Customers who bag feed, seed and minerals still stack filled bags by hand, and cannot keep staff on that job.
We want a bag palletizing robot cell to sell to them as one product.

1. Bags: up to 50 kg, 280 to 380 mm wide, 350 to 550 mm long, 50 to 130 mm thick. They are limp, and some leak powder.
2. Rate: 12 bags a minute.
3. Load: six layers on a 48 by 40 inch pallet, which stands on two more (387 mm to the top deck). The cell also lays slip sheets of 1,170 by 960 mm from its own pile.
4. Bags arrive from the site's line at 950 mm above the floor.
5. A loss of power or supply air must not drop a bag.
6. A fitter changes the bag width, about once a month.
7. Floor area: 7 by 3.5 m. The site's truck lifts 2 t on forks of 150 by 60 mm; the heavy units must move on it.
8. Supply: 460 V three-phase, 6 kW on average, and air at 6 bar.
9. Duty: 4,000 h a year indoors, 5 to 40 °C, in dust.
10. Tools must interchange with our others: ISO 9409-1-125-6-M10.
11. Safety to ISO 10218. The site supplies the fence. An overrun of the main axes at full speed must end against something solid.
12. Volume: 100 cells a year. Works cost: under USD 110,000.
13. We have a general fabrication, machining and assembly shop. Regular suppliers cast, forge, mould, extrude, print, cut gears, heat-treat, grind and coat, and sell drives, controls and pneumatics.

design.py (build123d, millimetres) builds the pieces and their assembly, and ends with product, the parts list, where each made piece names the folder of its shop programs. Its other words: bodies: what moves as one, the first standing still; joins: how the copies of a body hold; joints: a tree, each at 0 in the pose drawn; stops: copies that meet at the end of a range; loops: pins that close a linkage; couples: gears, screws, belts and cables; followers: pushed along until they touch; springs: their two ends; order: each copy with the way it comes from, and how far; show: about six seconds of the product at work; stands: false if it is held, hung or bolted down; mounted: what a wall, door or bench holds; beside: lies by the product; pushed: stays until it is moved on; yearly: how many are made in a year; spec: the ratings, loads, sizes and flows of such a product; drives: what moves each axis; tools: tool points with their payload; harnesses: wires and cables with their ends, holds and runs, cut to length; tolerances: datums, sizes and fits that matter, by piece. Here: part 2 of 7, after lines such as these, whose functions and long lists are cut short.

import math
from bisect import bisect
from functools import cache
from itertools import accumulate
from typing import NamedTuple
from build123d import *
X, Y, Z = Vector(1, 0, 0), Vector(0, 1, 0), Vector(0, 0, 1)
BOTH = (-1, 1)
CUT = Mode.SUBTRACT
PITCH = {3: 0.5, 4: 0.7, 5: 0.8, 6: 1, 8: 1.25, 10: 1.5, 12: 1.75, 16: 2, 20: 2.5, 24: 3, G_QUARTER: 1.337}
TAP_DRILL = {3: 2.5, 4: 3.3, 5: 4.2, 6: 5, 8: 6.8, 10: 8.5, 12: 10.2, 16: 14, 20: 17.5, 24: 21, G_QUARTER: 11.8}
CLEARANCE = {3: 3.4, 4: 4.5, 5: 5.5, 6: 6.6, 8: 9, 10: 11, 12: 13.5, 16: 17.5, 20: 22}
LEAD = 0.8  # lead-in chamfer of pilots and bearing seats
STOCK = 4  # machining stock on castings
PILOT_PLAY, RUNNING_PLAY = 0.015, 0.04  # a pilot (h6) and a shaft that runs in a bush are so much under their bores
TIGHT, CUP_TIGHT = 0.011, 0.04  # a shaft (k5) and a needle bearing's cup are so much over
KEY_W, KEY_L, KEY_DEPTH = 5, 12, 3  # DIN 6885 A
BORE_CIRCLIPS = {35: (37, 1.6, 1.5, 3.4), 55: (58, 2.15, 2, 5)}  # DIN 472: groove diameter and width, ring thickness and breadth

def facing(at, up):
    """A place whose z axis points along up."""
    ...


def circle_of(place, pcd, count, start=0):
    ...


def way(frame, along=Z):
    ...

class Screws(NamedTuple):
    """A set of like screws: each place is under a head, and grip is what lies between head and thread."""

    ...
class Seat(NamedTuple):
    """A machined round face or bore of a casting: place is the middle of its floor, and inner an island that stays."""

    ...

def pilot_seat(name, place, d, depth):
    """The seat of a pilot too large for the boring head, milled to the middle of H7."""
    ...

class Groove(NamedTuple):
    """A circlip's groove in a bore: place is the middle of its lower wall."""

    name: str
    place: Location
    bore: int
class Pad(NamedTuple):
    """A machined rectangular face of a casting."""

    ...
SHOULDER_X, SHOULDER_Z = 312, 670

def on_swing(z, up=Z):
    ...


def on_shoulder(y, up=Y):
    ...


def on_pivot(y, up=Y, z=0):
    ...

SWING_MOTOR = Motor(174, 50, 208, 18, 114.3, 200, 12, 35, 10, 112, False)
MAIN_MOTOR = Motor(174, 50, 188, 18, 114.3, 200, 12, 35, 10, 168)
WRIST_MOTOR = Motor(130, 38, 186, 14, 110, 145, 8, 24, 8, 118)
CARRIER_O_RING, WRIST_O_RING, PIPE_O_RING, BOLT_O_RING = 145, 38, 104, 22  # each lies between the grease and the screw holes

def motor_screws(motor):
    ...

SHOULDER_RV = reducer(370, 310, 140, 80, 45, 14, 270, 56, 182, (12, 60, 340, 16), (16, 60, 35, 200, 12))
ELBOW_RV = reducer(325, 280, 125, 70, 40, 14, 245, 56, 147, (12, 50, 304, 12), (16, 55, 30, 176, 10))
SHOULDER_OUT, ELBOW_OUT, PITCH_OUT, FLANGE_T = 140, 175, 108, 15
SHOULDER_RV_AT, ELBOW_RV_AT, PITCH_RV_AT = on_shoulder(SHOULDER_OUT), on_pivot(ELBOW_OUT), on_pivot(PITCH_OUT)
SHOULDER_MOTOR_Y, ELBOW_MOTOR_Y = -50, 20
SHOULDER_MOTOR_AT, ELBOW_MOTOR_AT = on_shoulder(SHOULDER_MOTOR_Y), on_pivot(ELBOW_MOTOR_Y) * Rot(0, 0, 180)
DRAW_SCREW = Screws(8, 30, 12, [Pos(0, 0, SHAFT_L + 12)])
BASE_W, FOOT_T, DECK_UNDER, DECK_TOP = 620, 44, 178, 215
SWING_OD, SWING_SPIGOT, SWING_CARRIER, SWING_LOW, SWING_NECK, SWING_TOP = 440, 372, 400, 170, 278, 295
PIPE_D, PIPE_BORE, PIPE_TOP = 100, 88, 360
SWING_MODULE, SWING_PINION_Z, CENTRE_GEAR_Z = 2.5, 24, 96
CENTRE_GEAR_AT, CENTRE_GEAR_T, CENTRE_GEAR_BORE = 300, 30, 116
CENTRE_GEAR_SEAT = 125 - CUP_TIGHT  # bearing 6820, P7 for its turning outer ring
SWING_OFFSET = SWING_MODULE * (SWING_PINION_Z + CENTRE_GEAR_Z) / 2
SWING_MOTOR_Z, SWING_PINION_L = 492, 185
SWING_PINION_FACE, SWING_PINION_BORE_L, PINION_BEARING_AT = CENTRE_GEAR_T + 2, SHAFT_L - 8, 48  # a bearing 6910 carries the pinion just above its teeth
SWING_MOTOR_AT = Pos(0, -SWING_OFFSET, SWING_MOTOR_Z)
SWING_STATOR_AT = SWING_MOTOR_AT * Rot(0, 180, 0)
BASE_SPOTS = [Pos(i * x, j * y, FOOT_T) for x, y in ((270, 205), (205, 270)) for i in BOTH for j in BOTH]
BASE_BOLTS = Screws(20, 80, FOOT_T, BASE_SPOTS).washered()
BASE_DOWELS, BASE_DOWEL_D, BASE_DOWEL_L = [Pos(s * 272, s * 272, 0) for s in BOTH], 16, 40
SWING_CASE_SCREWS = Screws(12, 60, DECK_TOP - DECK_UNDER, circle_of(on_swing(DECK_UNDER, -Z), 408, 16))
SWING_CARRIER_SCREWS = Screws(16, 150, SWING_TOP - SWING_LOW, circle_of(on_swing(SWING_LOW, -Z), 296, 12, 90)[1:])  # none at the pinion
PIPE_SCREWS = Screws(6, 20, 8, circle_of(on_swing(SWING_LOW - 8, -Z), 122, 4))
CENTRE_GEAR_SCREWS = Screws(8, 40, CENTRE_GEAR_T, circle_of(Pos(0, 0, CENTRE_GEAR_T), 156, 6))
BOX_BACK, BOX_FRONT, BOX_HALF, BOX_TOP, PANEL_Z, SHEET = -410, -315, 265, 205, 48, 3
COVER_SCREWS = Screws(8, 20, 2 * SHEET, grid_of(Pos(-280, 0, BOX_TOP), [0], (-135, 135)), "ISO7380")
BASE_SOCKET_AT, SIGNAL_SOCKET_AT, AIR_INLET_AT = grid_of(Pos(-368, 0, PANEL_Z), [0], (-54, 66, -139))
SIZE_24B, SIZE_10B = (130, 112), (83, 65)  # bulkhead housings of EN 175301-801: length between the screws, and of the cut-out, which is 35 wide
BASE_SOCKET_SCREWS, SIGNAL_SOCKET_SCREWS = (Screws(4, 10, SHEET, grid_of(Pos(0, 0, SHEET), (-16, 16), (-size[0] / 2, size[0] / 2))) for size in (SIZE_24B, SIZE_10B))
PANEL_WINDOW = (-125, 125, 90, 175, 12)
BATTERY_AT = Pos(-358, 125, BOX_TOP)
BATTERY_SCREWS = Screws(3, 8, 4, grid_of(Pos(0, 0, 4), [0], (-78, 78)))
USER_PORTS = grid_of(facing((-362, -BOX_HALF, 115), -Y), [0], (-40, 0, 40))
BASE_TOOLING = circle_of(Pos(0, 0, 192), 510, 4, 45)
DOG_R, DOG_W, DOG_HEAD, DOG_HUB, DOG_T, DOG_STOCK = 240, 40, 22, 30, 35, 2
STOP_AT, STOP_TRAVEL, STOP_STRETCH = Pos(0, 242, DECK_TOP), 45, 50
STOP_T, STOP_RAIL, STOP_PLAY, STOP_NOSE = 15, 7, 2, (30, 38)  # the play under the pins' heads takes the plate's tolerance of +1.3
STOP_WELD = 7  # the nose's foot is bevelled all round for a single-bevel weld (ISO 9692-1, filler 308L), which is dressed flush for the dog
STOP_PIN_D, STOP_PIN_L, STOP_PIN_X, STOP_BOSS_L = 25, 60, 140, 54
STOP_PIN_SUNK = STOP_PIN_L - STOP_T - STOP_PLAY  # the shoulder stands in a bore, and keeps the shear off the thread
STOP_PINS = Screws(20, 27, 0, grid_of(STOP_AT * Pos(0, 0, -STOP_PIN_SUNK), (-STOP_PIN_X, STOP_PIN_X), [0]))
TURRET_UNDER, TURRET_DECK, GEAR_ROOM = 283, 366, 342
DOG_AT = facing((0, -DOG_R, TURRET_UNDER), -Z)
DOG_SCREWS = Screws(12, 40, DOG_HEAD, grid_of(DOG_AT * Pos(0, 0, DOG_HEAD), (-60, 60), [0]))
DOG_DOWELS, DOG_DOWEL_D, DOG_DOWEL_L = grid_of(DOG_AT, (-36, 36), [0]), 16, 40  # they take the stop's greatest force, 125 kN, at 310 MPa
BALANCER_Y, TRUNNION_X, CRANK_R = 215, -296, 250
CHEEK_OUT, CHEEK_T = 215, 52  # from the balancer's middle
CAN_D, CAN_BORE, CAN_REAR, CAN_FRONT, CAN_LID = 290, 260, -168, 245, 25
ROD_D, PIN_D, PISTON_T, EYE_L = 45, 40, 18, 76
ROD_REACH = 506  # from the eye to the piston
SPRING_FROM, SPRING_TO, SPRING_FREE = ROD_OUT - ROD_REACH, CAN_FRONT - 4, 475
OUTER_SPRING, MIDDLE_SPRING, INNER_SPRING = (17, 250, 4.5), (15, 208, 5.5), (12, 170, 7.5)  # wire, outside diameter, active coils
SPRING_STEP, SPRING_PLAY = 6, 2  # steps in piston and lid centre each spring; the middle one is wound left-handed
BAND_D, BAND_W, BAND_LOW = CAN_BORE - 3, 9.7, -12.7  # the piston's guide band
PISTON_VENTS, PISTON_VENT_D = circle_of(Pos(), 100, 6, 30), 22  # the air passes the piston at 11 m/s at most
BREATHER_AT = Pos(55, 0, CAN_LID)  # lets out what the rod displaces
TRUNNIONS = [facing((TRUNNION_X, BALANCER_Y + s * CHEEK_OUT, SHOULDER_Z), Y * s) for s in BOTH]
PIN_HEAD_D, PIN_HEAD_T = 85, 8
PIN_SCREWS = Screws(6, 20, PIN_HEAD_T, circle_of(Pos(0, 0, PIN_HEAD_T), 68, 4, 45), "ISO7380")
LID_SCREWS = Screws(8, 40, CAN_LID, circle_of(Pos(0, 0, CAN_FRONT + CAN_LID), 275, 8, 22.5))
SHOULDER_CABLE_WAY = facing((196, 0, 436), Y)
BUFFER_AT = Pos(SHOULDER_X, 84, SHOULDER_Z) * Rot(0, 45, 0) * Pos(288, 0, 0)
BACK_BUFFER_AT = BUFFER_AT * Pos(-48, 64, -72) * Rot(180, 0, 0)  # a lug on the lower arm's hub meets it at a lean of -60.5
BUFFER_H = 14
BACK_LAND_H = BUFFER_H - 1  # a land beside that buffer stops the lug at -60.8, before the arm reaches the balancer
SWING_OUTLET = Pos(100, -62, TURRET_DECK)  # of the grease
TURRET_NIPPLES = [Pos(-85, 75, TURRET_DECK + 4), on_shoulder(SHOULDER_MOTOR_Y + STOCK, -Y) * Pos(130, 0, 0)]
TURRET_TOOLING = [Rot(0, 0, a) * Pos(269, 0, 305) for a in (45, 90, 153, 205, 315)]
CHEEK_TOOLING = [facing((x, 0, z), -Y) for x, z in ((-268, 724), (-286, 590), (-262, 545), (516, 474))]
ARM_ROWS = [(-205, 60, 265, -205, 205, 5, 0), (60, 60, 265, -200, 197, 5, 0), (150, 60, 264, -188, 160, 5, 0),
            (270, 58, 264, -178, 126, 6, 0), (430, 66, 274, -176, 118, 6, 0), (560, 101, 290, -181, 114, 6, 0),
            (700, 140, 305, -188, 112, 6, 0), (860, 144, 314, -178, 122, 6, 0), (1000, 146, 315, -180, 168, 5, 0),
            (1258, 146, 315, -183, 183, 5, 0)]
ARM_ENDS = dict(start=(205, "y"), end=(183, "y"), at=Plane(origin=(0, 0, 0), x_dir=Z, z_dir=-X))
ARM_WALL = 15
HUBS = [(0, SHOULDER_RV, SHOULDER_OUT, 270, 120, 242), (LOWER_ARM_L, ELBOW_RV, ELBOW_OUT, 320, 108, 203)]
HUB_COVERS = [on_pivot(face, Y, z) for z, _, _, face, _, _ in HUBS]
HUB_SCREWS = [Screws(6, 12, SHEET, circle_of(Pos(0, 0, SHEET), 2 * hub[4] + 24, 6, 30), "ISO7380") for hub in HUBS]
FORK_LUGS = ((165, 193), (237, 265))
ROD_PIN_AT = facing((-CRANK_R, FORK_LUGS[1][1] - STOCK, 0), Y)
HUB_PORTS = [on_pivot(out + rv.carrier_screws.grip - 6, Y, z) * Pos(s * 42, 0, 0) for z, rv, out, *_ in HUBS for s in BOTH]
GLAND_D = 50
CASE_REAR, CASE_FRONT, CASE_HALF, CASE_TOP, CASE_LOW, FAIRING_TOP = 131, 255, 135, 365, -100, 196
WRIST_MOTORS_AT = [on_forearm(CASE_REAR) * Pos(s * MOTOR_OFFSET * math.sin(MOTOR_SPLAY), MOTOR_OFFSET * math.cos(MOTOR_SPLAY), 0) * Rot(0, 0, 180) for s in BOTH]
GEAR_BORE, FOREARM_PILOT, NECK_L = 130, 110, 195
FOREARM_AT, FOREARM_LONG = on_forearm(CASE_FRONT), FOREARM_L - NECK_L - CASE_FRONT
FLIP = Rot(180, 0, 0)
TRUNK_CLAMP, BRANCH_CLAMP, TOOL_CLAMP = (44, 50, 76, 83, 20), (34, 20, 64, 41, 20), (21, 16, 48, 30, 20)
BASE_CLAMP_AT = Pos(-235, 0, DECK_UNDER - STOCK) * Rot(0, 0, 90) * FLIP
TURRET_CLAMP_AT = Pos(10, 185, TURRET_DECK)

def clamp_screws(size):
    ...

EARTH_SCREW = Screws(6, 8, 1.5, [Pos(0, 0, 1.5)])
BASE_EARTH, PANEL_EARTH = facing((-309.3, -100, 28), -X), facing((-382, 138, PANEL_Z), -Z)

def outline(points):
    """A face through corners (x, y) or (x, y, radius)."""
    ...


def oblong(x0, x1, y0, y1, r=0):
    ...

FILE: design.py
def lobe(a, ra, b, rb):
    """Two circles and the tangents between them."""
    along = math.atan2(b[1] - a[1], b[0] - a[0])
    spread = math.acos((ra - rb) / math.dist(a, b))
    p = [Vector(c[0] + r * math.cos(along + t), c[1] + r * math.sin(along + t))
         for c, r, t in ((a, ra, spread), (a, ra, math.pi), (a, ra, -spread), (b, rb, -spread), (b, rb, 0), (b, rb, spread))]
    return Face(Wire([Edge.make_three_point_arc(*p[:3]), Edge.make_line(p[2], p[3]), Edge.make_three_point_arc(*p[3:]), Edge.make_line(p[5], p[0])]))


def folded(path, t, r):
    """The section of a bent sheet that lies to the left of the path, with inside radius r."""
    runs = [(Vector(*b) - Vector(*a)).normalized() for a, b in zip(path, path[1:])]
    right, left = [], []
    for at, u, v in zip(path, [runs[0], *runs], [*runs, runs[-1]]):
        other = Vector(*at) + Z.cross(u + v) * (t / (1 + u.dot(v)))
        turn = u.cross(v).Z
        radii = ((), ()) if abs(turn) < 1e-6 else ((r + t,), (r,)) if turn > 0 else ((r,), (r + t,))
        right.append((*at, *radii[0]))
        left.append((other.X, other.Y, *radii[1]))
    return outline(right + left[::-1])


def across(axis, at):
    """The sketch plane square to an axis: (y, z) across X, (x, z) across Y, (x, y) across Z."""
    return Plane.YZ.offset(at) if axis is X else Plane.XZ.offset(-at) if axis is Y else Plane.XY.offset(at)


def prism(face, axis, start, end, mode=Mode.ADD):
    extrude(across(axis, start) * face, end - start, dir=axis, mode=mode)


def block(x0, x1, y0, y1, z0, z1, mode=Mode.ADD, r=0):
    prism(oblong(x0, x1, y0, y1, r), Z, z0, z1, mode)


def blend(axis, *sections, mode=Mode.ADD):
    """A ruled loft through (position along the axis, face)."""
    add(Solid.make_loft([(across(axis, at) * face).outer_wire() for at, face in sections], ruled=True), mode=mode)


def turned(profile, *places, mode=Mode.ADD):
    """A profile of (radius, z) revolved about the z axis of each place."""
    solid = Solid.revolve(Plane.XZ * outline(profile), 360, Axis.Z)
    add([place * solid for place in places or [Pos()]], mode=mode)


def boss(d, z0, z1, *places, mode=Mode.ADD):
    turned([(0, z0), (d / 2, z0), (d / 2, z1), (0, z1)], *places, mode=mode)


def bore(d, z0, z1, *places):
    boss(d, z0, z1, *places, mode=CUT)


def sleeve(inner, outer, z0, z1, c=0):
    """The profile of a ring, with its four edges chamfered by c."""
    a, b = inner / 2, outer / 2
    if not c:
        return [(a, z0), (b, z0), (b, z1), (a, z1)]
    hole = [(a + c, z1), (a, z1 - c), (a, z0 + c), (a + c, z0)] if inner else [(0, z1), (0, z0)]
    return [(b - c, z0), (b, z0 + c), (b, z1 - c), (b - c, z1), *hole]


def clear(*sets):
    for screws in sets:
        bore(CLEARANCE[screws.m], -screws.grip - 0.5, 0.5, *screws.places)


def tap(screws, through=0):
    """Tapped holes for the screws: blind, with the tap drill running on three pitches, or through a wall of that thickness."""
    top, r, core = -screws.grip, screws.m / 2, TAP_DRILL[screws.m] / 2
    if through:
        bore(screws.m, top - through, top, *screws.places)
        return
    end = top - screws.depth
    floor = end - 3 * PITCH[screws.m]
    turned([(0, top), (r, top), (r, end), (core, end), (core, floor), (0, floor - 0.6 * core)], *screws.places, mode=CUT)


def tapped(screws):
    """The holes of a bought unit."""
    tap(screws, screws.depth)


def grease_ports(places, depth):
    """Threads for flush M8 plugs, drilled on into a gear room."""
    turned([(0, 2), (4, 2), (4, -10), (TAP_DRILL[8] / 2, -10), (TAP_DRILL[8] / 2, -depth), (0, -depth)], *places, mode=CUT)


def machine(faces):
    for face in faces:
        if isinstance(face, Pad):
            extrude(face.place * oblong(-face.length / 2, face.length / 2, -face.width / 2, face.width / 2, face.corner), 2 * STOCK, mode=CUT)
            continue
        if isinstance(face, Groove):
            d, width, *_ = BORE_CIRCLIPS[face.bore]
            bore(d, 0, width, face.place)
            continue
        a, b, h = face.inner / 2, face.d / 2, face.depth
        if face.fit and a:
            top = [(b, h), (a - LEAD, h), (a, h - LEAD)]
        else:
            top = [(b, h - LEAD), (b + LEAD, h), (a, h)] if face.fit else [(b, h), (a, h)]
        turned([(a, 0), (b, 0), *top], face.place, mode=CUT)


def keyway_top(d, width):
    return d / 2 + (2.3 if width == KEY_W else 3.3)


def keyway(d, width, z0, z1):
    block(0, keyway_top(d, width), -width / 2, width / 2, z0, z1, CUT)


def key_seats(d, heights):
    for z in heights:
        prism(oblong(-KEY_W / 2, KEY_W / 2, z - KEY_L / 2, z + KEY_L / 2, KEY_W / 2), X, d / 2 - KEY_DEPTH, d, CUT)


# The spur gears run at up to 18 m/s in fluid gear grease; their flanks are ground after hardening.
BACKLASH, GEAR_QUALITY = 0.12, 6  # DIN 3962


def flank(module, teeth, radius, backlash=BACKLASH):
    """Half the angle of an involute tooth of 20 degrees at a radius."""
    pressure = math.radians(20)
    here = math.acos(min(module * teeth / 2 * math.cos(pressure) / radius, 1))
    return (math.pi / 2 - backlash / module) / teeth + math.tan(pressure) - pressure - math.tan(here) + here


def spur_teeth(module, teeth, z0, z1):
    root, tip = module * (teeth / 2 - 1.25), module * (teeth / 2 + 1)
    radii = [root + (tip - root) * k / 5 for k in range(6)]
    polar = lambda r, a: Vector(r * math.cos(a), r * math.sin(a))
    edges, step = [], math.tau / teeth
    for a in (k * step for k in range(teeth)):
        up, down = ([polar(r, a + s * flank(module, teeth, r)) for r in radii] for s in BOTH)
        edges += [Edge.make_spline(up), Edge.make_three_point_arc(up[-1], polar(tip, a), down[-1]), Edge.make_spline(down[::-1]),
                  Edge.make_three_point_arc(down[0], polar(root, a + step / 2), polar(root, a + step - flank(module, teeth, root)))]
    prism(Face(Wire(edges)), Z, z0, z1)


def bevel_gear(module, teeth, mate, toe, d, hub, back):
    """A stock bevel gear with its apex at the origin; its teeth run in to the fraction toe of the cone."""
    cone, r, h = math.atan2(teeth, mate), module * teeth / 2, module * mate / 2
    virtual = teeth / math.cos(cone)
    heel = lambda rise: (r + rise * math.cos(cone), h - rise * math.sin(cone))
    side = [(heel(k * module), (virtual / 2 + k) * module * flank(module, virtual, (virtual / 2 + k) * module, 0.2)) for k in (-1.4, -0.5, 0.25, 1)]
    corners = [Vector(x, -w, z) for (x, z), w in side] + [Vector(x, w, z) for (x, z), w in side[::-1]]
    tooth = Solid.make_loft([Wire.make_polygon([c * f for c in corners]) for f in (toe + 0.01, 0.99)], ruled=True)
    root_r, root_z = heel(-1.25 * module)
    with BuildPart() as gear:
        turned([(d / 2, root_z * toe), (root_r * toe, root_z * toe), (root_r, root_z), (root_r - 1, root_z + 4), (hub / 2, root_z + 4), (hub / 2, back), (d / 2, back)])
        add([Rot(0, 0, 360 * k / teeth) * tooth for k in range(teeth)])
        keyway(d, KEY_W, 0, back)
    return gear.part


def section(x, y0, y1, z0, z1, n, mid, slope, side):
    """The outline across X at x: y0 to y1 wide at height mid, z0 to z1 high. n: 2 an ellipse, 3 full, 6 nearly square; (above, below) if they differ. Both halves lean in from mid by slope, the draft."""
    y, half, edges = (y0 + y1) / 2, (y1 - y0) / 2, []
    for high, power in zip((z1 - mid, z0 - mid), n if isinstance(n, tuple) else (n, n)):
        if abs(high) < 1e-6:
            edges.append(Edge.make_line((x, y1, mid), (x, y0, mid)))
            continue
        lean = min(slope * abs(high), 0.6 * half)
        turns = [k * math.pi / 400 for k in range(401)]
        rise = [abs(math.sin(t)) ** (2 / power) if 0 < k < 400 else 0 for k, t in enumerate(turns)]
        fine = [Vector(x, y + (half - lean * r) * math.copysign(abs(math.cos(t)) ** (2 / power), math.cos(t)), mid + high * r) for t, r in zip(turns, rise)]
        run = [0, *accumulate((b - a).length for a, b in zip(fine, fine[1:]))]
        spots = [(bisect(run, s := run[-1] * k / 12) - 1, s) for k in range(1, 12)]
        points = [fine[0], *(fine[i] + (fine[i + 1] - fine[i]) * ((s - run[i]) / (run[i + 1] - run[i])) for i, s in spots), fine[-1]]
        ways = [Vector(0, -lean, way * high).normalized() * (run[-1] / 12) for way in (1, -1)]
        edges.append(Edge.make_spline(points, ways, parameters=list(range(13)), scale=False))
    return Wire([edges[side < 0], Edge.make_line((x, y0, mid), (x, y1, mid))] if side else edges)


def rounded(s, depth, how):
    """Rows that close the end s over depth: a "dome", a barrel about "y" or "z" (which narrows at its tip, for draft), or "flat" with an edge of that radius."""
    x, y0, y1, z0, z1, n, mid = s
    y, out = (y0 + y1) / 2, []
    for f in (0.12, 0.2, 0.3, 0.4, 0.5, 0.6, 0.7, 0.8, 0.87, 0.93, 0.97, 0.99, 1):
        fy, fz = {"dome": (f, f), "y": (1, f), "z": (f, 1 - (1 - f) ** 4 * 1.3), "flat": (1, 1)}[how]
        edge = abs(depth) * (1 - f) * (how == "flat")
        out.append((x + depth * (1 - math.sqrt(1 - f * f)), y + (y0 - y) * fy + edge, y + (y1 - y) * fy - edge, mid + (z0 - mid) * fz + edge, mid + (z1 - mid) * fz - edge, n, mid))
    return out


def even(rows):
    """Rows at even steps, on curves that pass through the given ones and never overshoot them: a loft through uneven sections bulges."""
    flat = [(*r[:5], *(r[5] if isinstance(r[5], tuple) else (r[5], r[5])), r[6]) for r in rows]
    steps = [math.hypot(b[0] - a[0], max(abs(v - u) for u, v in zip(a[1:5], b[1:5]))) for a, b in zip(flat, flat[1:])]
    rates = [[(v - u) / h for u, v in zip(a, b)] for a, b, h in zip(flat, flat[1:], steps)]
    slopes = [rates[0], *([2 * p * q / (p + q) if p * q > 0 else 0 for p, q in zip(a, b)] for a, b in zip(rates, rates[1:])), rates[-1]]
    out, count = [], min(max(round(sum(steps) / 15), 20), 40)
    for i in range(count):
        s, k = i * sum(steps) / (count - 1), 0
        while k < len(steps) - 1 and s > steps[k]:
            s, k = s - steps[k], k + 1
        t, h = s / steps[k], steps[k]
        r = [(1 + 2 * t) * (1 - t) ** 2 * a + t * (1 - t) ** 2 * h * p + t * t * (3 - 2 * t) * b + t * t * (t - 1) * h * q for a, b, p, q in zip(flat[k], flat[k + 1], slopes[k], slopes[k + 1])]
        out.append((*r[:5], (r[5], r[6]), r[7]))
    return out


def laid(rows, wall, start, end, past):
    rows = [(*r[:5], r[5] if len(r) > 5 else 2.5, r[6] if len(r) > 6 else (r[3] + r[4]) / 2) for r in rows]
    if wall:
        slope = lambda k, i: (rows[min(k + 1, len(rows) - 1)][i] - rows[max(k - 1, 0)][i]) / (rows[min(k + 1, len(rows) - 1)][0] - rows[max(k - 1, 0)][0])
        rows = [(r[0], *(r[i] + wall * math.hypot(1, slope(k, i)) * (1 if i % 2 else -1) for i in range(1, 5)), *r[5:]) for k, r in enumerate(rows)]
    for way, how in ((1, start), (-1, end)):
        first, rest = (rows[0], rows[1:]) if way > 0 else (rows[-1], rows[-2::-1])
        first = (first[0] + way * (wall if how else -past * bool(wall)), *first[1:])
        rows = ((rounded(first, way * max(how[0] - wall, 1), how[1]) if how else [first]) + rest)[::way]
    return even(rows)


def body(rows, wall=0.0, start=None, end=None, side=0, past=1.0, draft=1.5, at=Plane.XY):
    """A smooth solid along X through rows (x, y0, y1, z0, z1, n, mid); n and mid may be left off; mid = z0 (a flat bottom) is for solid bodies with square or dome ends only.
    start, end: (depth, "dome", "y", "z" or "flat") closes that end inside the first or last x, round or with an edge radius, and the next row lies further in than depth; None cuts it square and leaves it open.
    With wall: the room inside, which runs past an open end. side: 1 or -1 gives only what lies above or below mid; a room then reaches 1 past it, so that a half shell is the one less the other. at: where X, Y and Z lie."""
    rows = [(*r[:6], r[6] - side * bool(wall)) for r in laid(rows, wall, start, end, past)]
    near = [(rows[max(k - 1, 0)], rows[min(k + 1, len(rows) - 1)]) for k in range(len(rows))]
    steep = [min(math.hypot(1, max(abs(b[1] - a[1]), abs(b[2] - a[2])) / (b[0] - a[0])), 4) for a, b in near]
    return Solid.make_loft([at * section(*r, math.tan(math.radians(draft)) * s, side) for r, s in zip(rows, steep)])


# ================================================================ base
BASE_FACES = [Pad("mounting face", on_swing(0, -Z), BASE_W + 4, BASE_W + 4),
              Seat("screw face", on_swing(DECK_UNDER, -Z), 432, 2 * STOCK),
              Seat("reducer face", on_swing(DECK_TOP), 470, 2 * STOCK),
              pilot_seat("reducer pilot", on_swing(DECK_UNDER - 1), SWING_SPIGOT, DECK_TOP - DECK_UNDER + 1),
              Pad("stop pad", STOP_AT, 380, 104),
              *(Seat("bore of the stop pin", place, STOP_PIN_D, STOP_PIN_SUNK, fit=True) for place in STOP_PINS.places),
              *(Seat("spot face", place, 40, 2 * STOCK) for place in BASE_SPOTS)]


def drafted(length, width, r, z0, z1, at=(0, 0), less=()):
    """A block that narrows from z0 to z1 with 1.5 degrees of draft."""
    lean = abs(z1 - z0) * math.tan(math.radians(1.5))
    ends = [Pos(*at, z) * oblong(k - length / 2, length / 2 - k, k - width / 2, width / 2 - k, r - k) for z, k in ((z0, 0), (z1, lean))]
    add(Solid.make_loft([end.outer_wire() for end in ends], ruled=True) - less)


@cache
def base_body():
    with BuildPart() as casting:
        drafted(BASE_W, BASE_W, 25, -STOCK, FOOT_T + STOCK)
        drafted(BASE_W - 4, 330, 20, -STOCK, 182)
        drafted(330, BASE_W - 4, 20, -STOCK, 182)
        turned([(0, 0), (302, 0), (297, 192, 6), (233, 192, 5), (231, DECK_TOP + STOCK), (0, DECK_TOP + STOCK)])
        turned([(0, -30), (15, -30), (14, -2 * SHEET), (0, -2 * SHEET)], *COVER_SCREWS.places)
        drafted(2 * STOP_PIN_X + 72, 72, 35, 0, DECK_TOP + STOCK - 1, (0, STOP_AT.position.Y))  # pad of the swing stop
    return casting.part


@cache
def base_core():
    with BuildPart() as core:
        turned([(0, -60), (278, -60), (280, -STOCK), (275, DECK_UNDER - STOCK, 10), (182, DECK_UNDER - STOCK), (180, 260), (0, 260)])
        drafted(BASE_W - 44, 290, 20, -STOCK, 164)
        drafted(290, BASE_W - 44, 20, -STOCK, 164)
        turned([(0, -STOP_BOSS_L), (31, -STOP_BOSS_L, 8), (33, 20), (0, 20)], *STOP_PINS.places, mode=CUT)  # bosses of the stop pins
        prism(oblong(-120, 120, 70, 162, 20), X, -330, -270)  # cable window
        drafted(80, 270, 10, -STOCK, 175, (-335, 0), base_body())  # its print
    return core.part


def make_base():
    with BuildPart() as base:
        add(base_body())
        add(base_core(), mode=CUT)
        machine(BASE_FACES)
        clear(BASE_BOLTS, SWING_CASE_SCREWS)
        bore(9, -25, 1, *BASE_TOOLING)
        bore(BASE_DOWEL_D, 0, BASE_DOWEL_L / 2 + 2, *BASE_DOWELS)
        tap(STOP_PINS)
        tap(EARTH_SCREW.on(BASE_EARTH))
        tap(COVER_SCREWS)
        tap(clamp_screws(TRUNK_CLAMP).on(BASE_CLAMP_AT))
    return base.part


def make_stop_slide():
    with BuildPart() as slide:
        r, outer, inner = STOP_PIN_D / 2 + 0.15, STOP_PIN_X + STOP_TRAVEL + STOP_PIN_D / 2, STOP_PIN_X - STOP_TRAVEL - STOP_STRETCH - STOP_PIN_D / 2
        block(-outer - 20, outer + 20, -r - STOP_RAIL, r + STOP_RAIL, 0, STOP_T, r=12)
        for s in BOTH:
            block(s * inner, s * outer, -r, r, 0, STOP_T, CUT, r)
    return slide.part


def stop_nose_blank():
    with BuildPart() as nose:
        length, width = STOP_NOSE
        block(-length / 2, length / 2, -width / 2, width / 2, 0, STOP_T, r=3)
    return nose.part


def make_stop_nose():
    with BuildPart() as nose:
        length, width = STOP_NOSE
        add(stop_nose_blank())
        blend(Z, *((z, oblong(k - length / 2, length / 2 - k, k - width / 2, width / 2 - k)) for z, k in ((0, STOP_WELD), (STOP_T, STOP_WELD - STOP_T))), mode=Mode.INTERSECT)
    return nose.part


def make_stop_pin():
    with BuildPart() as screw:
        core, r, high = STOP_PINS.m / 2, (STOP_PIN_D - RUNNING_PLAY) / 2, STOP_PIN_L
        turned([(0, -STOP_PINS.length), (core, -STOP_PINS.length), (core, 0), (r, 0), (r, high), (18, high), (18, high + 15), (17, high + 16), (0, high + 16)])
        with BuildSketch(Plane.XY.offset(high + 16)):
            RegularPolygon(6, 6, major_radius=False)
        extrude(amount=-10, mode=CUT)
    return screw.part


DOG_FACES = [Pad("seat", DOG_AT * FLIP, 190, DOG_T + 25)]


def stop_dog_blank():
    with BuildPart() as dog:
        hub, head = TURRET_UNDER - DOG_HUB, TURRET_UNDER - DOG_HEAD  # the hub closes the dowels' holes below
        side = [(DOG_W / 2, DECK_TOP + STOP_T + 4, 3), (DOG_W / 2, hub, 5), (46, hub, 3), (46, head, 4), (75, head), (75, TURRET_UNDER + DOG_STOCK)]
        prism(outline(side + [(-x, *rest) for x, *rest in side[::-1]]), Y, -DOG_R - DOG_T / 2, DOG_T / 2 - DOG_R)
    return dog.part


def make_stop_dog():
    with BuildPart() as dog:
        add(stop_dog_blank())
        machine(DOG_FACES)
        clear(DOG_SCREWS)
        bore(DOG_DOWEL_D, 0, DOG_DOWEL_L / 2 + 1, *DOG_DOWELS)
    return dog.part


def make_connector_panel():
    with BuildPart() as panel:
        top = BOX_TOP - 2 * SHEET
        prism(folded([(BOX_BACK + 8, PANEL_Z), (BOX_FRONT, PANEL_Z), (BOX_FRONT, top), (-262, top)], SHEET, SHEET), Y, -155, 155)
        prism(oblong(*PANEL_WINDOW), X, BOX_FRONT - 10, BOX_FRONT + 5, CUT)
        for place, (_, length) in ((BASE_SOCKET_AT, SIZE_24B), (SIGNAL_SOCKET_AT, SIZE_10B)):
            extrude(place * oblong(-17.5, 17.5, -length / 2, length / 2, 2), SHEET, mode=CUT)
        bore(16.5, -1, 5, AIR_INLET_AT)
        clear(COVER_SCREWS, BASE_SOCKET_SCREWS.on(BASE_SOCKET_AT), SIGNAL_SOCKET_SCREWS.on(SIGNAL_SOCKET_AT))
        tap(EARTH_SCREW.on(PANEL_EARTH), SHEET)
    return panel.part


def make_base_cover():
    with BuildPart() as cover:
        prism(folded([(-262, BOX_TOP), (BOX_BACK, BOX_TOP), (BOX_BACK, 4)], SHEET, SHEET), Y, -BOX_HALF, BOX_HALF)
        for s in BOTH:
            prism(outline([(-250, s * 150), (BOX_FRONT, s * 190), (BOX_FRONT, s * 300), (-250, s * 300)]), Z, 190, 210, CUT)
        prism(Pos(BATTERY_AT.position.X, BATTERY_AT.position.Y) * oblong(-28, 28, -68, 68, 4), Z, 190, 210, CUT)
        clear(COVER_SCREWS)
        tap(BATTERY_SCREWS.on(BATTERY_AT), SHEET)
    return cover.part


def make_base_cover_end():
    with BuildPart() as end:
        prism(outline([(BOX_BACK + SHEET, 4), (BOX_FRONT, 4), (BOX_FRONT, BOX_TOP - SHEET), (BOX_BACK + SHEET, BOX_TOP - SHEET, 4)]), Y, 0, SHEET)
        bore(16.5, -5, 1, *(Pos(0, BOX_HALF, 0) * port for port in USER_PORTS))
    return end.part


def make_socket(size, screws):
    with BuildPart() as socket:
        block(-21.5, 21.5, -size[0] / 2 - 5, size[0] / 2 + 5, -12, 0, r=3)
        block(-17, 17, 1 - size[1] / 2, size[1] / 2 - 1, 0, 6, r=3)
        tapped(screws)
    return socket.part


def make_port_plug():
    with BuildPart() as plug:
        turned([(0, 2), (7.1, 2), (7.1, -7), (7.9, -7), (8.75, -3.2), (8.1, -3.2), (8.1, 0), (11, 0), (10, 4), (0, 4)])
    return plug.part


def make_air_inlet():
    with BuildPart() as fitting:
        turned([(2.5, -14), (10, -14), (10, 0), (8, 0), (8, 14), (2.5, 14)])
    return fitting.part


def make_battery_box():
    with BuildPart() as box:
        block(-34, 34, -86, 86, 0, 4, r=8)
        block(-27, 27, -67, 67, -70, 0, r=4)
        prism(outline([(-66, 4), (66, 4), (30, 20, 40), (-30, 20, 40)]), X, -30, 30)
        clear(BATTERY_SCREWS)
    return box.part


# ================================================================ swing axis
def make_swing_case():
    with BuildPart() as case:
        turned([(170.1, SWING_LOW + 4), ((SWING_SPIGOT - PILOT_PLAY) / 2, SWING_LOW + 4), ((SWING_SPIGOT - PILOT_PLAY) / 2, DECK_TOP),
                (SWING_OD / 2, DECK_TOP), (SWING_OD / 2, SWING_NECK), (170.1, SWING_NECK), (170.1, 255.1), (178.1, 255.1), (178.1, 199.9), (170.1, 199.9)])
        tapped(SWING_CASE_SCREWS)
    return case.part


def o_ring_groove(d, z=0, *places):
    turned(sleeve(d - 0.6, d + 7.6, z - 2.4, z), *places, mode=CUT)


def make_swing_carrier():
    with BuildPart() as carrier:
        rim = (SWING_CARRIER - PILOT_PLAY) / 2
        turned([(50.05, SWING_LOW), (170, SWING_LOW), (170, 200), (178, 200), (178, 255), (170, 255), (170, SWING_NECK + 1), (rim, SWING_NECK + 1),
                (rim, SWING_TOP), (92, SWING_TOP), (92, 283), (65.1, 283), (65.1, 215.1), (70.1, 215.1), (70.1, 199.9), (50.05, 199.9)])
        o_ring_groove(385, SWING_TOP)
        o_ring_groove(PIPE_O_RING, 0, on_swing(SWING_LOW, -Z))
        o_ring_groove(BOLT_O_RING, 0, *SWING_CARRIER_SCREWS.backs)
        clear(SWING_CARRIER_SCREWS)
        tapped(PIPE_SCREWS)
    return carrier.part


def make_swing_input():
    with BuildPart() as hub:
        pilot = (CENTRE_GEAR_BORE - PILOT_PLAY) / 2
        turned([(52, -100), (70, -100), (70, -85), (65, -85), (65, -15), (90, -15), (90, 0), (pilot, 0), (pilot, 8), (52, 8)])
        tapped(CENTRE_GEAR_SCREWS)
    return hub.part


def make_centre_gear():
    with BuildPart() as gear:
        spur_teeth(SWING_MODULE, CENTRE_GEAR_Z, 0, CENTRE_GEAR_T)
        r, seat, top = CENTRE_GEAR_BORE / 2, CENTRE_GEAR_SEAT / 2, CENTRE_GEAR_T
        turned([(0, 0), (r + LEAD, 0), (r, LEAD), (r, top - 13), (seat, top - 13), (seat, top - LEAD), (seat + LEAD, top), (0, top)], mode=CUT)
        clear(CENTRE_GEAR_SCREWS)
    return gear.part


def keyed_gear(module, teeth, face, hub, length, d, key, set_screw=None):
    """A spur gear with its teeth from z = 0 to face, and a hub that runs on to length."""
    with BuildPart() as gear:
        spur_teeth(module, teeth, 0, face)
        turned([(0, face - 1), (hub / 2 + 0.8, face - 1), (hub / 2 + 0.8, face), (hub / 2, face, 0.8), (hub / 2, length - 0.5), (hub / 2 - 0.5, length), (0, length)])
        turned([(0, 0), (d / 2 + 0.5, 0), (d / 2, 0.5), (d / 2, length - 0.5), (d / 2 + 0.5, length), (0, length)], mode=CUT)
        keyway(d, key, 0, length)
        if set_screw:
            bore(8, -10, 3, set_screw)
    return gear.part


def make_swing_pinion():
    """It is keyed on the motor's shaft, and a screw draws it against the shaft's end."""
    with BuildPart() as pinion:
        face, top, seat, journal = SWING_PINION_FACE, SWING_PINION_L, PINION_BEARING_AT, (50 + TIGHT) / 2
        r, floor = SWING_MOTOR.shaft / 2, SWING_PINION_L - SWING_PINION_BORE_L
        spur_teeth(SWING_MODULE, SWING_PINION_Z, 0, face)
        turned([(0, face - 1), (26.8, face - 1), (26.8, seat), (journal, seat), (journal, seat + 14), (24.7, seat + 16), (24.7, top - 0.5), (24.2, top), (0, top)])
        turned([(0, 0), (9, 0), (9, floor - DRAW_SCREW.grip), (4.5, floor - DRAW_SCREW.grip), (4.5, floor), (r, floor), (r, top - 0.5), (r + 0.5, top), (0, top)], mode=CUT)
        keyway(SWING_MOTOR.shaft, SWING_MOTOR.key, floor + 10, top)
        bore(14, r - 2, 30, facing((0, 0, floor + 9), X))  # the keyway's tool runs out here
    return pinion.part


def make_set_screw():
    with BuildPart() as screw:
        turned([(0, -8), (3.4, -8), (4, -7.4), (4, 0), (0, 0)])
    return screw.part


def make_cable_pipe():
    with BuildPart() as pipe:
        a, b, low = PIPE_BORE / 2, PIPE_D / 2, SWING_LOW - PIPE_SCREWS.grip
        turned([(a + 4, low), (70, low), (70, SWING_LOW), (b, SWING_LOW), (b, PIPE_TOP - 3), (b - 1, PIPE_TOP), (a + 3, PIPE_TOP), (a, PIPE_TOP - 3), (a, low + 4)])
        clear(PIPE_SCREWS)
    return pipe.part


# ================================================================ turret
SHOULDER_SEAT = SHOULDER_OUT - SHOULDER_RV.seat

TURRET_FACES = [Seat("underside", on_swing(TURRET_UNDER, -Z), 504, 2 * STOCK),
                Pad("seat of the stop dog", DOG_AT, 164, DOG_T + 6),
                pilot_seat("swing carrier seat", on_swing(SWING_TOP, -Z), SWING_CARRIER, SWING_TOP - TURRET_UNDER),
                Seat("seal seat", on_swing(GEAR_ROOM + 12, -Z), 120, 12, fit=True),
                Seat("bearing 6910", facing((0, -SWING_OFFSET, GEAR_ROOM + 30), -Z), 72, 28, fit=True),
                Pad("swing motor pad", SWING_MOTOR_AT, 204, 202, 31.5),
                pilot_seat("swing motor pilot", SWING_MOTOR_AT * Pos(0, 0, -6), SWING_MOTOR.pilot, 6),
                Seat("shoulder motor face", on_shoulder(SHOULDER_MOTOR_Y, -Y), 250, 2 * STOCK),
                pilot_seat("shoulder motor pilot", on_shoulder(SHOULDER_MOTOR_Y + 31, -Y), MAIN_MOTOR.pilot, 31),
                Seat("shoulder reducer face", on_shoulder(SHOULDER_SEAT), SHOULDER_RV.od + 6, 2 * STOCK),
                pilot_seat("shoulder reducer pilot", on_shoulder(SHOULDER_SEAT - 41), SHOULDER_RV.spigot, 41),
                *(Seat("trunnion face", place, 96, 30) for place in TRUNNIONS),
                *(Seat("trunnion bore", place * Pos(0, 0, -CHEEK_T - 1), 50, CHEEK_T + 1, fit=True) for place in TRUNNIONS)]
HORN = [(-252, 340), (-232, 480, 130), (-375, 672, 58), (-318, 738, 50)]  # rear edge of both trunnion cheeks
WALL_SIDE = [(-252, 300), *HORN, (-130, 742, 200), (190, 868), (190, 300)]
WALL_PLANS = [(300, 232, 44), (480, 186, 44), (660, 118, 43), (790, 44, 36), (880, 12, 14)]  # height, swell, and depth behind the motor
NOTCH, NOTCH_FLOOR = [(85, 812, 6), (178, 812, 6), (122, 735, 6)], -18
TURRET_WALL, ROOM_WALL = 16, 14


def swelling_wall(inset=0, back=CHEEK_T - 4):
    """The turret's near wall, which swells from the trunnion cheek round the swing motor."""
    wires = []
    for z, swell, depth in WALL_PLANS:
        plan = [(-262 + 1.2 * inset, 24), (-236 + 1.1 * inset, 0.4 * inset - 0.36 * swell), (-166, inset - 0.8 * swell),
                (-110 - 0.9 * inset, 0.7 * inset - 0.3 * swell - 0.6 * depth), (-30, inset - depth), (80, inset - depth), (200, inset - depth)]
        front = Edge.make_spline([Vector(*p, z) for p in plan], parameters=list(range(len(plan))))
        wires.append(Wire([front, *Wire.make_polygon([front @ 1, (200, back, z), (plan[0][0], back, z), front @ 0], close=False).edges()]))
    return Solid.make_loft(wires)


@cache
def turret_body():
    axis, far = (SHOULDER_X, SHOULDER_Z), BALANCER_Y + CHEEK_OUT
    with BuildPart() as casting:
        add(swelling_wall())
        prism(outline(WALL_SIDE), Y, -250, CHEEK_T, Mode.INTERSECT)
        prism(outline(WALL_SIDE), Y, 0, CHEEK_T)
        turned([(0, TURRET_UNDER - STOCK), (281, TURRET_UNDER - STOCK), (280, 305, 4), (258, 305, 4), (254, TURRET_DECK, 12), (0, TURRET_DECK)])
        blend(Y, *((y, lobe(axis, r, foot, foot_r)) for y, r, foot, foot_r in (
            (-100, 166, (215, 405), 88), (-94, 176, (218, 405), 96), (-10, 227, (268, 428), 118), (30, 234, (272, 430), 120), (120, 232, (272, 430), 120))))
        prism(outline([*HORN, (-190, 742, 80), (-70, 430, 100), (-70, 340)]), Y, far - CHEEK_T, far)
        prism(outline([(60, 300), (280, 300), (far, 340), (far, TURRET_DECK + 4), (60, TURRET_DECK + 4)]), X, -232, -72)  # outrigger
        turned([(0, -4), (47, -4), (46, STOCK), (0, STOCK)], *TRUNNIONS)
        turned([(0, -20), (34, -20), (30, 32, 5), (0, 32)], Pos(-222, 8, 722))  # lifting boss
        turned([(0, -130), (72, -130), (64, -40, 30), (80, -17), (0, -17)], SWING_MOTOR_AT)
        block(-94, 94, -SWING_OFFSET - 92, -SWING_OFFSET + 92, SWING_MOTOR_Z - 18, SWING_MOTOR_Z + STOCK, r=8)
        block(-195, 70, -280, -100, 352, 372, r=10)  # transport shelf and its gussets
        for x in (-150, 45):
            prism(outline([(-274, 353), (-190, 353), (-190, 304), (-225, 304)]), X, x, x + 20)
        prism(outline([(415, 425), (534, 470, 6), (480, 560)]), Y, 0, CHEEK_T)  # stop lug
        with Locations(BUFFER_AT * Pos(-22, -6, -20)):
            Box(96, 56, 40)
        bracket = outline([(22, -40), (22, 0), (-22, 0), (-23, BACK_LAND_H), (-42, BACK_LAND_H), (-22, -40)])
        extrude(BACK_BUFFER_AT * on_pivot(-22, -Y) * bracket, 116, dir=way(BACK_BUFFER_AT, Y))
    return casting.part


def motor_recess(grown=0):
    return lobe((SHOULDER_X, SHOULDER_Z), 150 + grown, (226, 445), 68 + grown)


def shoulder_room():
    """The core of the shoulder reducer's grease room, which keeps a whole wall from the motor recess and from the notch."""
    with BuildPart() as room:
        turned([(0, -20), (166, -20, 6), (172, -58, 5), (210, -6, 20), (214, 20, 8), (151, 20, 4), (151, SHOULDER_SEAT + STOCK),
                (210, SHOULDER_SEAT + STOCK, 8), (214, 150), (0, 150)], on_shoulder(0))
        prism(motor_recess(ROOM_WALL), Y, -140, SHOULDER_MOTOR_Y + STOCK + ROOM_WALL, CUT)
        prism(Face(outline(NOTCH).outer_wire().offset_2d(ROOM_WALL)), Y, -140, NOTCH_FLOOR + ROOM_WALL, CUT)
        boss(106, -80, -20, on_shoulder(0))
    return room.part


@cache
def turret_cores():
    far, room = BALANCER_Y + CHEEK_OUT, shoulder_room()
    with BuildPart() as cores:
        add(swelling_wall(TURRET_WALL, 80))  # the wall is hollow from behind
        prism(outline([(-216, 376, 10), (-212, 718, 30), (-125, 722, 200), (62, 796, 15), (62, 376, 10)]), Y, -250, 80, Mode.INTERSECT)
        block(-104, 104, -SWING_OFFSET - 103, 103 - SWING_OFFSET, SWING_MOTOR_Z + STOCK, 900, r=33)  # room of the swing motor
        prism(outline(NOTCH), Y, -110, NOTCH_FLOOR)  # notch above it
        seat = SWING_TOP - STOCK
        turned([(0, 240), (196, 240), (196, seat, 3), (128, seat), (128, GEAR_ROOM, 5), (53, GEAR_ROOM), (53, 400), (0, 400)])  # gear room
        block(-40, 40, 0, CHEEK_T + 8, TURRET_DECK, 390, r=6)  # the bundle leaves over the bare deck
        deck = Solid.revolve(Plane.XZ * oblong(168, 238, 311, TURRET_DECK - TURRET_WALL, 8), 360, Axis.Z)
        add(deck - Solid.make_cylinder(52, 400, Plane((0, -SWING_OFFSET, 0))))  # the deck is hollow
        boss(28, 240, 325, *circle_of(Pos(), 444, 6))
        turned([(0, -250), (38, -250), (38, -148), (32, -148), (32, -132), (38, -120), (38, 30), (0, 30)], SWING_MOTOR_AT)  # with the land of the pinion's bearing
        prism(oblong(-32, 32, 560, 690, 25), Y, -70, 0)  # window for the swing motor's plugs
        prism(motor_recess(), Y, -140, SHOULDER_MOTOR_Y + STOCK)
        prism(Pos(SHOULDER_X, SHOULDER_Z) * oblong(-92, 92, -92, 92, 16), Y, SHOULDER_MOTOR_Y - STOCK, 0, CUT)  # motor pad
        add(room)
        boss(44, -80, 150, SHOULDER_CABLE_WAY)
        under = outline([(80, 376, 10), (80, 600, 6), (165, 470, 150), (300, 436, 150), (385, 452, 10), (335, 350, 60), (262, 330, 10), (250, 376, 10)])
        prism(under, Y, -28, 150)  # hollows under and behind the drum
        boss(36, -62, 0, facing((281, 0, 364), Y))
        prism(outline([(40, 700), (74, 700, 10), (95, 770, 100), (140, 828, 5), (40, 787)]), Y, -2, CHEEK_T + 8)
        prism(outline([(-222, 376, 10), (-212, 490, 140), (-250, 580, 20), (-222, 700, 15), (-92, 425, 80), (-92, 376, 10)]), Y, far - 80, far - TURRET_WALL)
    return cores.part


def make_turret():
    with BuildPart() as turret:
        add(turret_body())
        add(turret_cores(), mode=CUT)
        machine(TURRET_FACES)
        tap(SWING_CARRIER_SCREWS)
        tap(motor_screws(SWING_MOTOR).on(SWING_STATOR_AT), 19)
        tap(motor_screws(MAIN_MOTOR).on(SHOULDER_MOTOR_AT))
        tap(SHOULDER_RV.case_screws.on(SHOULDER_RV_AT))
        tap(PIN_SCREWS.on(*TRUNNIONS))
        tap(clamp_screws(TRUNK_CLAMP).on(TURRET_CLAMP_AT))
        tap(Screws(8, 14, 0, [BUFFER_AT, BACK_BUFFER_AT]))
        tap(DOG_SCREWS)
        bore(DOG_DOWEL_D, -DOG_DOWEL_L / 2, 0, *DOG_DOWELS)
        grease_ports([SWING_OUTLET], 26)
        tap(Screws(10, 8, 0, TURRET_NIPPLES), 28)
        bore(9, -30, 1, *TURRET_TOOLING)
        bore(9, -BALANCER_Y - CHEEK_OUT, 70, *CHEEK_TOOLING)
    return turret.part


def make_buffer():
    with BuildPart() as buffer:
        turned([(0, -14), (4, -14), (4, 0), (20, 0), (18, BUFFER_H, 4), (0, BUFFER_H)])
    return buffer.part


# ================================================================ balancer
TRUNNION_SEATS = [Seat("seat of bush 40 x 44", facing(X * s * (CAN_BORE / 2 - 4), X * s), 44, 19, fit=True) for s in BOTH]


def make_balancer_tube():
    with BuildPart() as tube:
        turned(sleeve(CAN_BORE, CAN_D, CAN_REAR, CAN_FRONT, 1))
        machine(TRUNNION_SEATS)
        tap(LID_SCREWS)
    return tube.part


def make_balancer_end():
    with BuildPart() as end:
        turned([(0, -32), (76, -32), (82, -25), (CAN_D / 2, -25, 17), (CAN_D / 2, 0), (0, 0)])
        bore(40, -20, 0)  # room for the piston screw's head
    return end.part


def make_balancer_lid():
    with BuildPart() as lid:
        pilot, rim = CAN_BORE / 2 - 0.05, CAN_D / 2
        low = SPRING_TO - CAN_FRONT - SPRING_STEP
        turned([(25, low), (pilot - LEAD, low), (pilot, low + LEAD), (pilot, 0), (rim, 0), (rim, CAN_LID - 0.5), (rim - 0.5, CAN_LID), (25 + LEAD, CAN_LID), (25, CAN_LID - LEAD)])
        for k, (_, outer, _) in enumerate((OUTER_SPRING, MIDDLE_SPRING, INNER_SPRING), 1):
            bore(outer + SPRING_PLAY, low, low + k * SPRING_STEP)
        clear(LID_SCREWS.on(Pos(0, 0, -CAN_FRONT)))
        bore(10, -CAN_LID, 0, BREATHER_AT)
    return lid.part


def make_breather():
    with BuildPart() as breather:
        turned([(0, -7), (5, -7), (5, 0), (7, 0), (7, 4), (5.5, 4), (5.5, 8, 2), (0, 8)])
    return breather.part


PISTON_SCREW = Screws(20, 50, PISTON_T - 4, [facing((0, 0, -PISTON_T), -Z)])
ROD_THREAD, ROD_THREAD_L, ROD_RELIEF = 24, 28, 6
ROD_END = Screws(ROD_THREAD, ROD_THREAD_L, 0, [facing((0, 0, -EYE_L), -Z)])


def make_balancer_piston():
    with BuildPart() as piston:
        turned(sleeve(21, CAN_BORE - 1, -PISTON_T, 0, 1))
        for k, (wire, outer, _) in enumerate((OUTER_SPRING, MIDDLE_SPRING, INNER_SPRING), 1):
            boss(outer - 2 * wire - SPRING_PLAY, 0, k * SPRING_STEP)
        bore(ROD_D + 0.1, -4, 3 * SPRING_STEP)
        bore(PISTON_VENT_D, -PISTON_T, 3 * SPRING_STEP, *PISTON_VENTS)
        turned(sleeve(BAND_D, CAN_BORE, BAND_LOW, BAND_LOW + BAND_W), mode=CUT)
    return piston.part


def make_balancer_rod():
    with BuildPart() as rod:
        r, neck, top = ROD_D / 2 - 0.02, ROD_THREAD / 2, ROD_REACH - EYE_L
        turned([(0, -4), (r - 1, -4), (r, -3), (r, top - 1), (r - 1, top), (neck, top), (neck, top + ROD_THREAD_L - 2), (neck - 2, top + ROD_THREAD_L), (0, top + ROD_THREAD_L)])
        turned(sleeve(ROD_THREAD - 4, 30, top, top + ROD_RELIEF), mode=CUT)
        tap(PISTON_SCREW)
    return rod.part


EYE_R, EYE_T = 38, 40
EYE_FACES = [*(Pad("side", facing((s * EYE_T / 2, 0, (EYE_R - EYE_L) / 2), X * s), 110, 150, 31.5) for s in BOTH),
             Seat("seat of needle bearing HK4020", facing((-EYE_T / 2 - 1, 0, 0), X), 47, EYE_T + 1, fit=True)]


def eye_outline():
    return outline([(-25, -EYE_L), (25, -EYE_L), (EYE_R, -20, 30), (EYE_R, EYE_R, EYE_R - 1), (-EYE_R, EYE_R, EYE_R - 1), (-EYE_R, -20, 30)])


def make_rod_eye():
    with BuildPart() as eye:
        prism(eye_outline(), X, -EYE_T / 2, EYE_T / 2)
        machine(EYE_FACES)
        tap(ROD_END)
    return eye.part


def headed_pin(shank):
    with BuildPart() as pin:
        r = PIN_HEAD_D / 2
        turned([*shank, (r, 0), (r, PIN_HEAD_T - 1), (r - 1, PIN_HEAD_T), (0, PIN_HEAD_T)])
        clear(PIN_SCREWS)
    return pin.part


def make_trunnion_pin():
    shoulder, r = CAN_D / 2 + 0.2 - CHEEK_OUT, PIN_D / 2 - 0.03
    return headed_pin([(0, shoulder - 14), (r - 1, shoulder - 14), (r, shoulder - 13), (r, shoulder), (24, shoulder), (24.98, shoulder + 1), (24.98, 0)])


PIN_NIPPLE = Screws(10, 8, 0, [Pos(0, 0, PIN_HEAD_T)])
PIN_GREASE_WAY = ROD_PIN_AT.position.Y + PIN_HEAD_T - BALANCER_Y + 4


def make_rod_pin():
    """Grease goes from the nipple in its head to the middle of the eye's bearing, on the side that bears no load."""
    tip, r, core = FORK_LUGS[0][0] - ROD_PIN_AT.position.Y, (PIN_D - PILOT_PLAY) / 2, TAP_DRILL[PIN_NIPPLE.m] / 2
    blank = headed_pin([(0, tip), (r - 1.5, tip), (r, tip + 1.5), (r, 0)])
    with BuildPart() as pin:
        add(blank)
        tap(PIN_NIPPLE, PIN_NIPPLE.depth)
        turned([(0, 0), (core, 0), (core, -PIN_GREASE_WAY), (0, -PIN_GREASE_WAY - 1.5)], *PIN_NIPPLE.places, mode=CUT)
        bore(3.5, 0, PIN_D, facing((0, 0, BALANCER_Y - ROD_PIN_AT.position.Y), X))
    return pin.part


def coil_spring(wire, outer, _):
    return make_ring(outer - 2 * wire, outer, SPRING_TO - SPRING_FROM)


def make_outer_spring():
    return coil_spring(*OUTER_SPRING)


def make_middle_spring():
    return coil_spring(*MIDDLE_SPRING)


def make_inner_spring():
    return coil_spring(*INNER_SPRING)


# ================================================================ lower arm
ARM_FACES = [face for z, rv, out, cover, r, _ in HUBS for face in (
    pilot_seat("carrier seat", on_pivot(out, -Y, z), rv.carrier, 10),
    Seat("cover face", on_pivot(cover, Y, z), 2 * r + 56, 2 * STOCK),
    Seat("screw face", on_pivot(out + rv.carrier_screws.grip, Y, z), 2 * r - 10, 2 * STOCK))]
ARM_FACES += [Seat("pin face", ROD_PIN_AT, PIN_HEAD_D + 3, 2 * STOCK), Seat("pin bore", ROD_PIN_AT * Pos(0, 0, -97), PIN_D, 97, fit=True)]


@cache
def lower_arm_skin():
    return body(ARM_ROWS, **ARM_ENDS)


@cache
def lower_arm_body():
    with BuildPart() as casting:
        add(lower_arm_skin())
        for z, _, _, cover, r, _ in HUBS:
            turned([(0, -40), (r + 26, -40), (r + 24, STOCK), (0, STOCK)], on_pivot(cover, Y, z))
        for y0, y1 in FORK_LUGS:
            prism(lobe((-CRANK_R, 0), 48, (-150, 0), 90), Y, y0, y1)
        blend(Y, *((y, outline([(k - 2, 235), (k, 330, 90), (k - 85, 440, 8), (85 - k, 440, 8), (78 - k, 330, 90), (80 - k, 235)])) for y, k in ((54, 18), (76, 0))))  # rib at the foot
        prism(outline([(88, 290, 6), (172, 268, 60), (264, 197, 5), (190, 138), (70, 200)]), Y, 55, 120)  # stop lug
        prism(Rot(0, 0, -105.5) * outline([(150, -86), (260, -86, 3), (252, -114, 8), (100, -160)]), Y, 132, 164)  # lug of the backward stop
    return casting.part


@cache
def lower_arm_core():
    with BuildPart() as core:
        add(body(ARM_ROWS, ARM_WALL, **ARM_ENDS))
        for z, rv, out, cover, r, drum in HUBS:
            floor = out + rv.carrier_screws.grip + STOCK
            turned([(0, 0), (drum + ARM_WALL, 0), (drum + ARM_WALL, out + 6, 10), (r + 40, out + 6), (r + 22, floor, 8), (0, floor)], on_pivot(0, Y, z), mode=CUT)
            turned([(0, floor - 10), (58, floor - 10), (62, floor + 2), (r, floor + 2), (r, cover + 50), (0, cover + 55)], on_pivot(0, Y, z))
    return core.part


@cache
def lower_arm_recesses():
    """Room for the turret's and the elbow's drum."""
    with BuildPart() as cores:
        for z, _, out, _, _, drum in HUBS:
            turned([(0, out - 125), (drum, out - 115), (drum, out - 10, 8), (66, out - 10), (60, out + 6), (0, out + 6)], on_pivot(0, Y, z))
    return cores.part


def make_lower_arm():
    with BuildPart() as arm:
        add(lower_arm_body())
        add(lower_arm_core(), mode=CUT)
        add(lower_arm_recesses(), mode=CUT)
        machine(ARM_FACES)
        for (z, rv, out, *_), cover, screws in zip(HUBS, HUB_COVERS, HUB_SCREWS):
            clear(rv.carrier_screws.on(on_pivot(out, Y, z)))
            tap(screws.on(cover))
        tap(PIN_SCREWS.on(ROD_PIN_AT))
        tap(Screws(10, 8, 0, HUB_PORTS), 25)
    return arm.part


def hub_cover(k):
    """One half: the two close round the grommet once the harness is laid."""
    with BuildPart() as cover:
        r = HUBS[k][4] + 23
        turned(sleeve(GLAND_D, 2 * r, 0, SHEET))
        block(-r, r, -r, 0.2, 0, SHEET, CUT)
        clear(HUB_SCREWS[k])
    return cover.part


def make_shoulder_cover():
    return hub_cover(0)


def make_elbow_cover():
    return hub_cover(1)


def make_gland(d):
    with BuildPart() as gland:
        r = GLAND_D / 2
        turned([(d / 2, -4), (r - 0.5, -4), (r + 0.8, -0.5), (r + 0.8, 0), (r, 0), (r, SHEET), (30, SHEET), (30, 8), (26, 8), (26, 14, 3), (d / 2, 14)])
    return gland.part


# ================================================================ elbow
ELBOW_SEAT = ELBOW_OUT - ELBOW_RV.seat
ELBOW_FACES = [Pad("elbow motor pad", on_pivot(ELBOW_MOTOR_Y, -Y), 188, 188),
               pilot_seat("elbow motor pilot", on_pivot(ELBOW_MOTOR_Y + 29, -Y), MAIN_MOTOR.pilot, 29),
               Seat("reducer face", on_pivot(ELBOW_SEAT), ELBOW_RV.od + 5, 2 * STOCK),
               pilot_seat("reducer pilot", on_pivot(ELBOW_SEAT - 37), ELBOW_RV.spigot, 37),
               Pad("wrist motor pad", facing((CASE_REAR, 0, 297), -X), 2 * CASE_HALF, 138),
               *(pilot_seat("wrist motor pilot", place * Pos(0, 0, 6) * FLIP, WRIST_MOTOR.pilot, 6) for place in WRIST_MOTORS_AT),
               Seat("forearm face", FOREARM_AT, 250, 2 * STOCK),
               pilot_seat("forearm pilot", FOREARM_AT * Pos(0, 0, -12), GEAR_BORE, 12)]
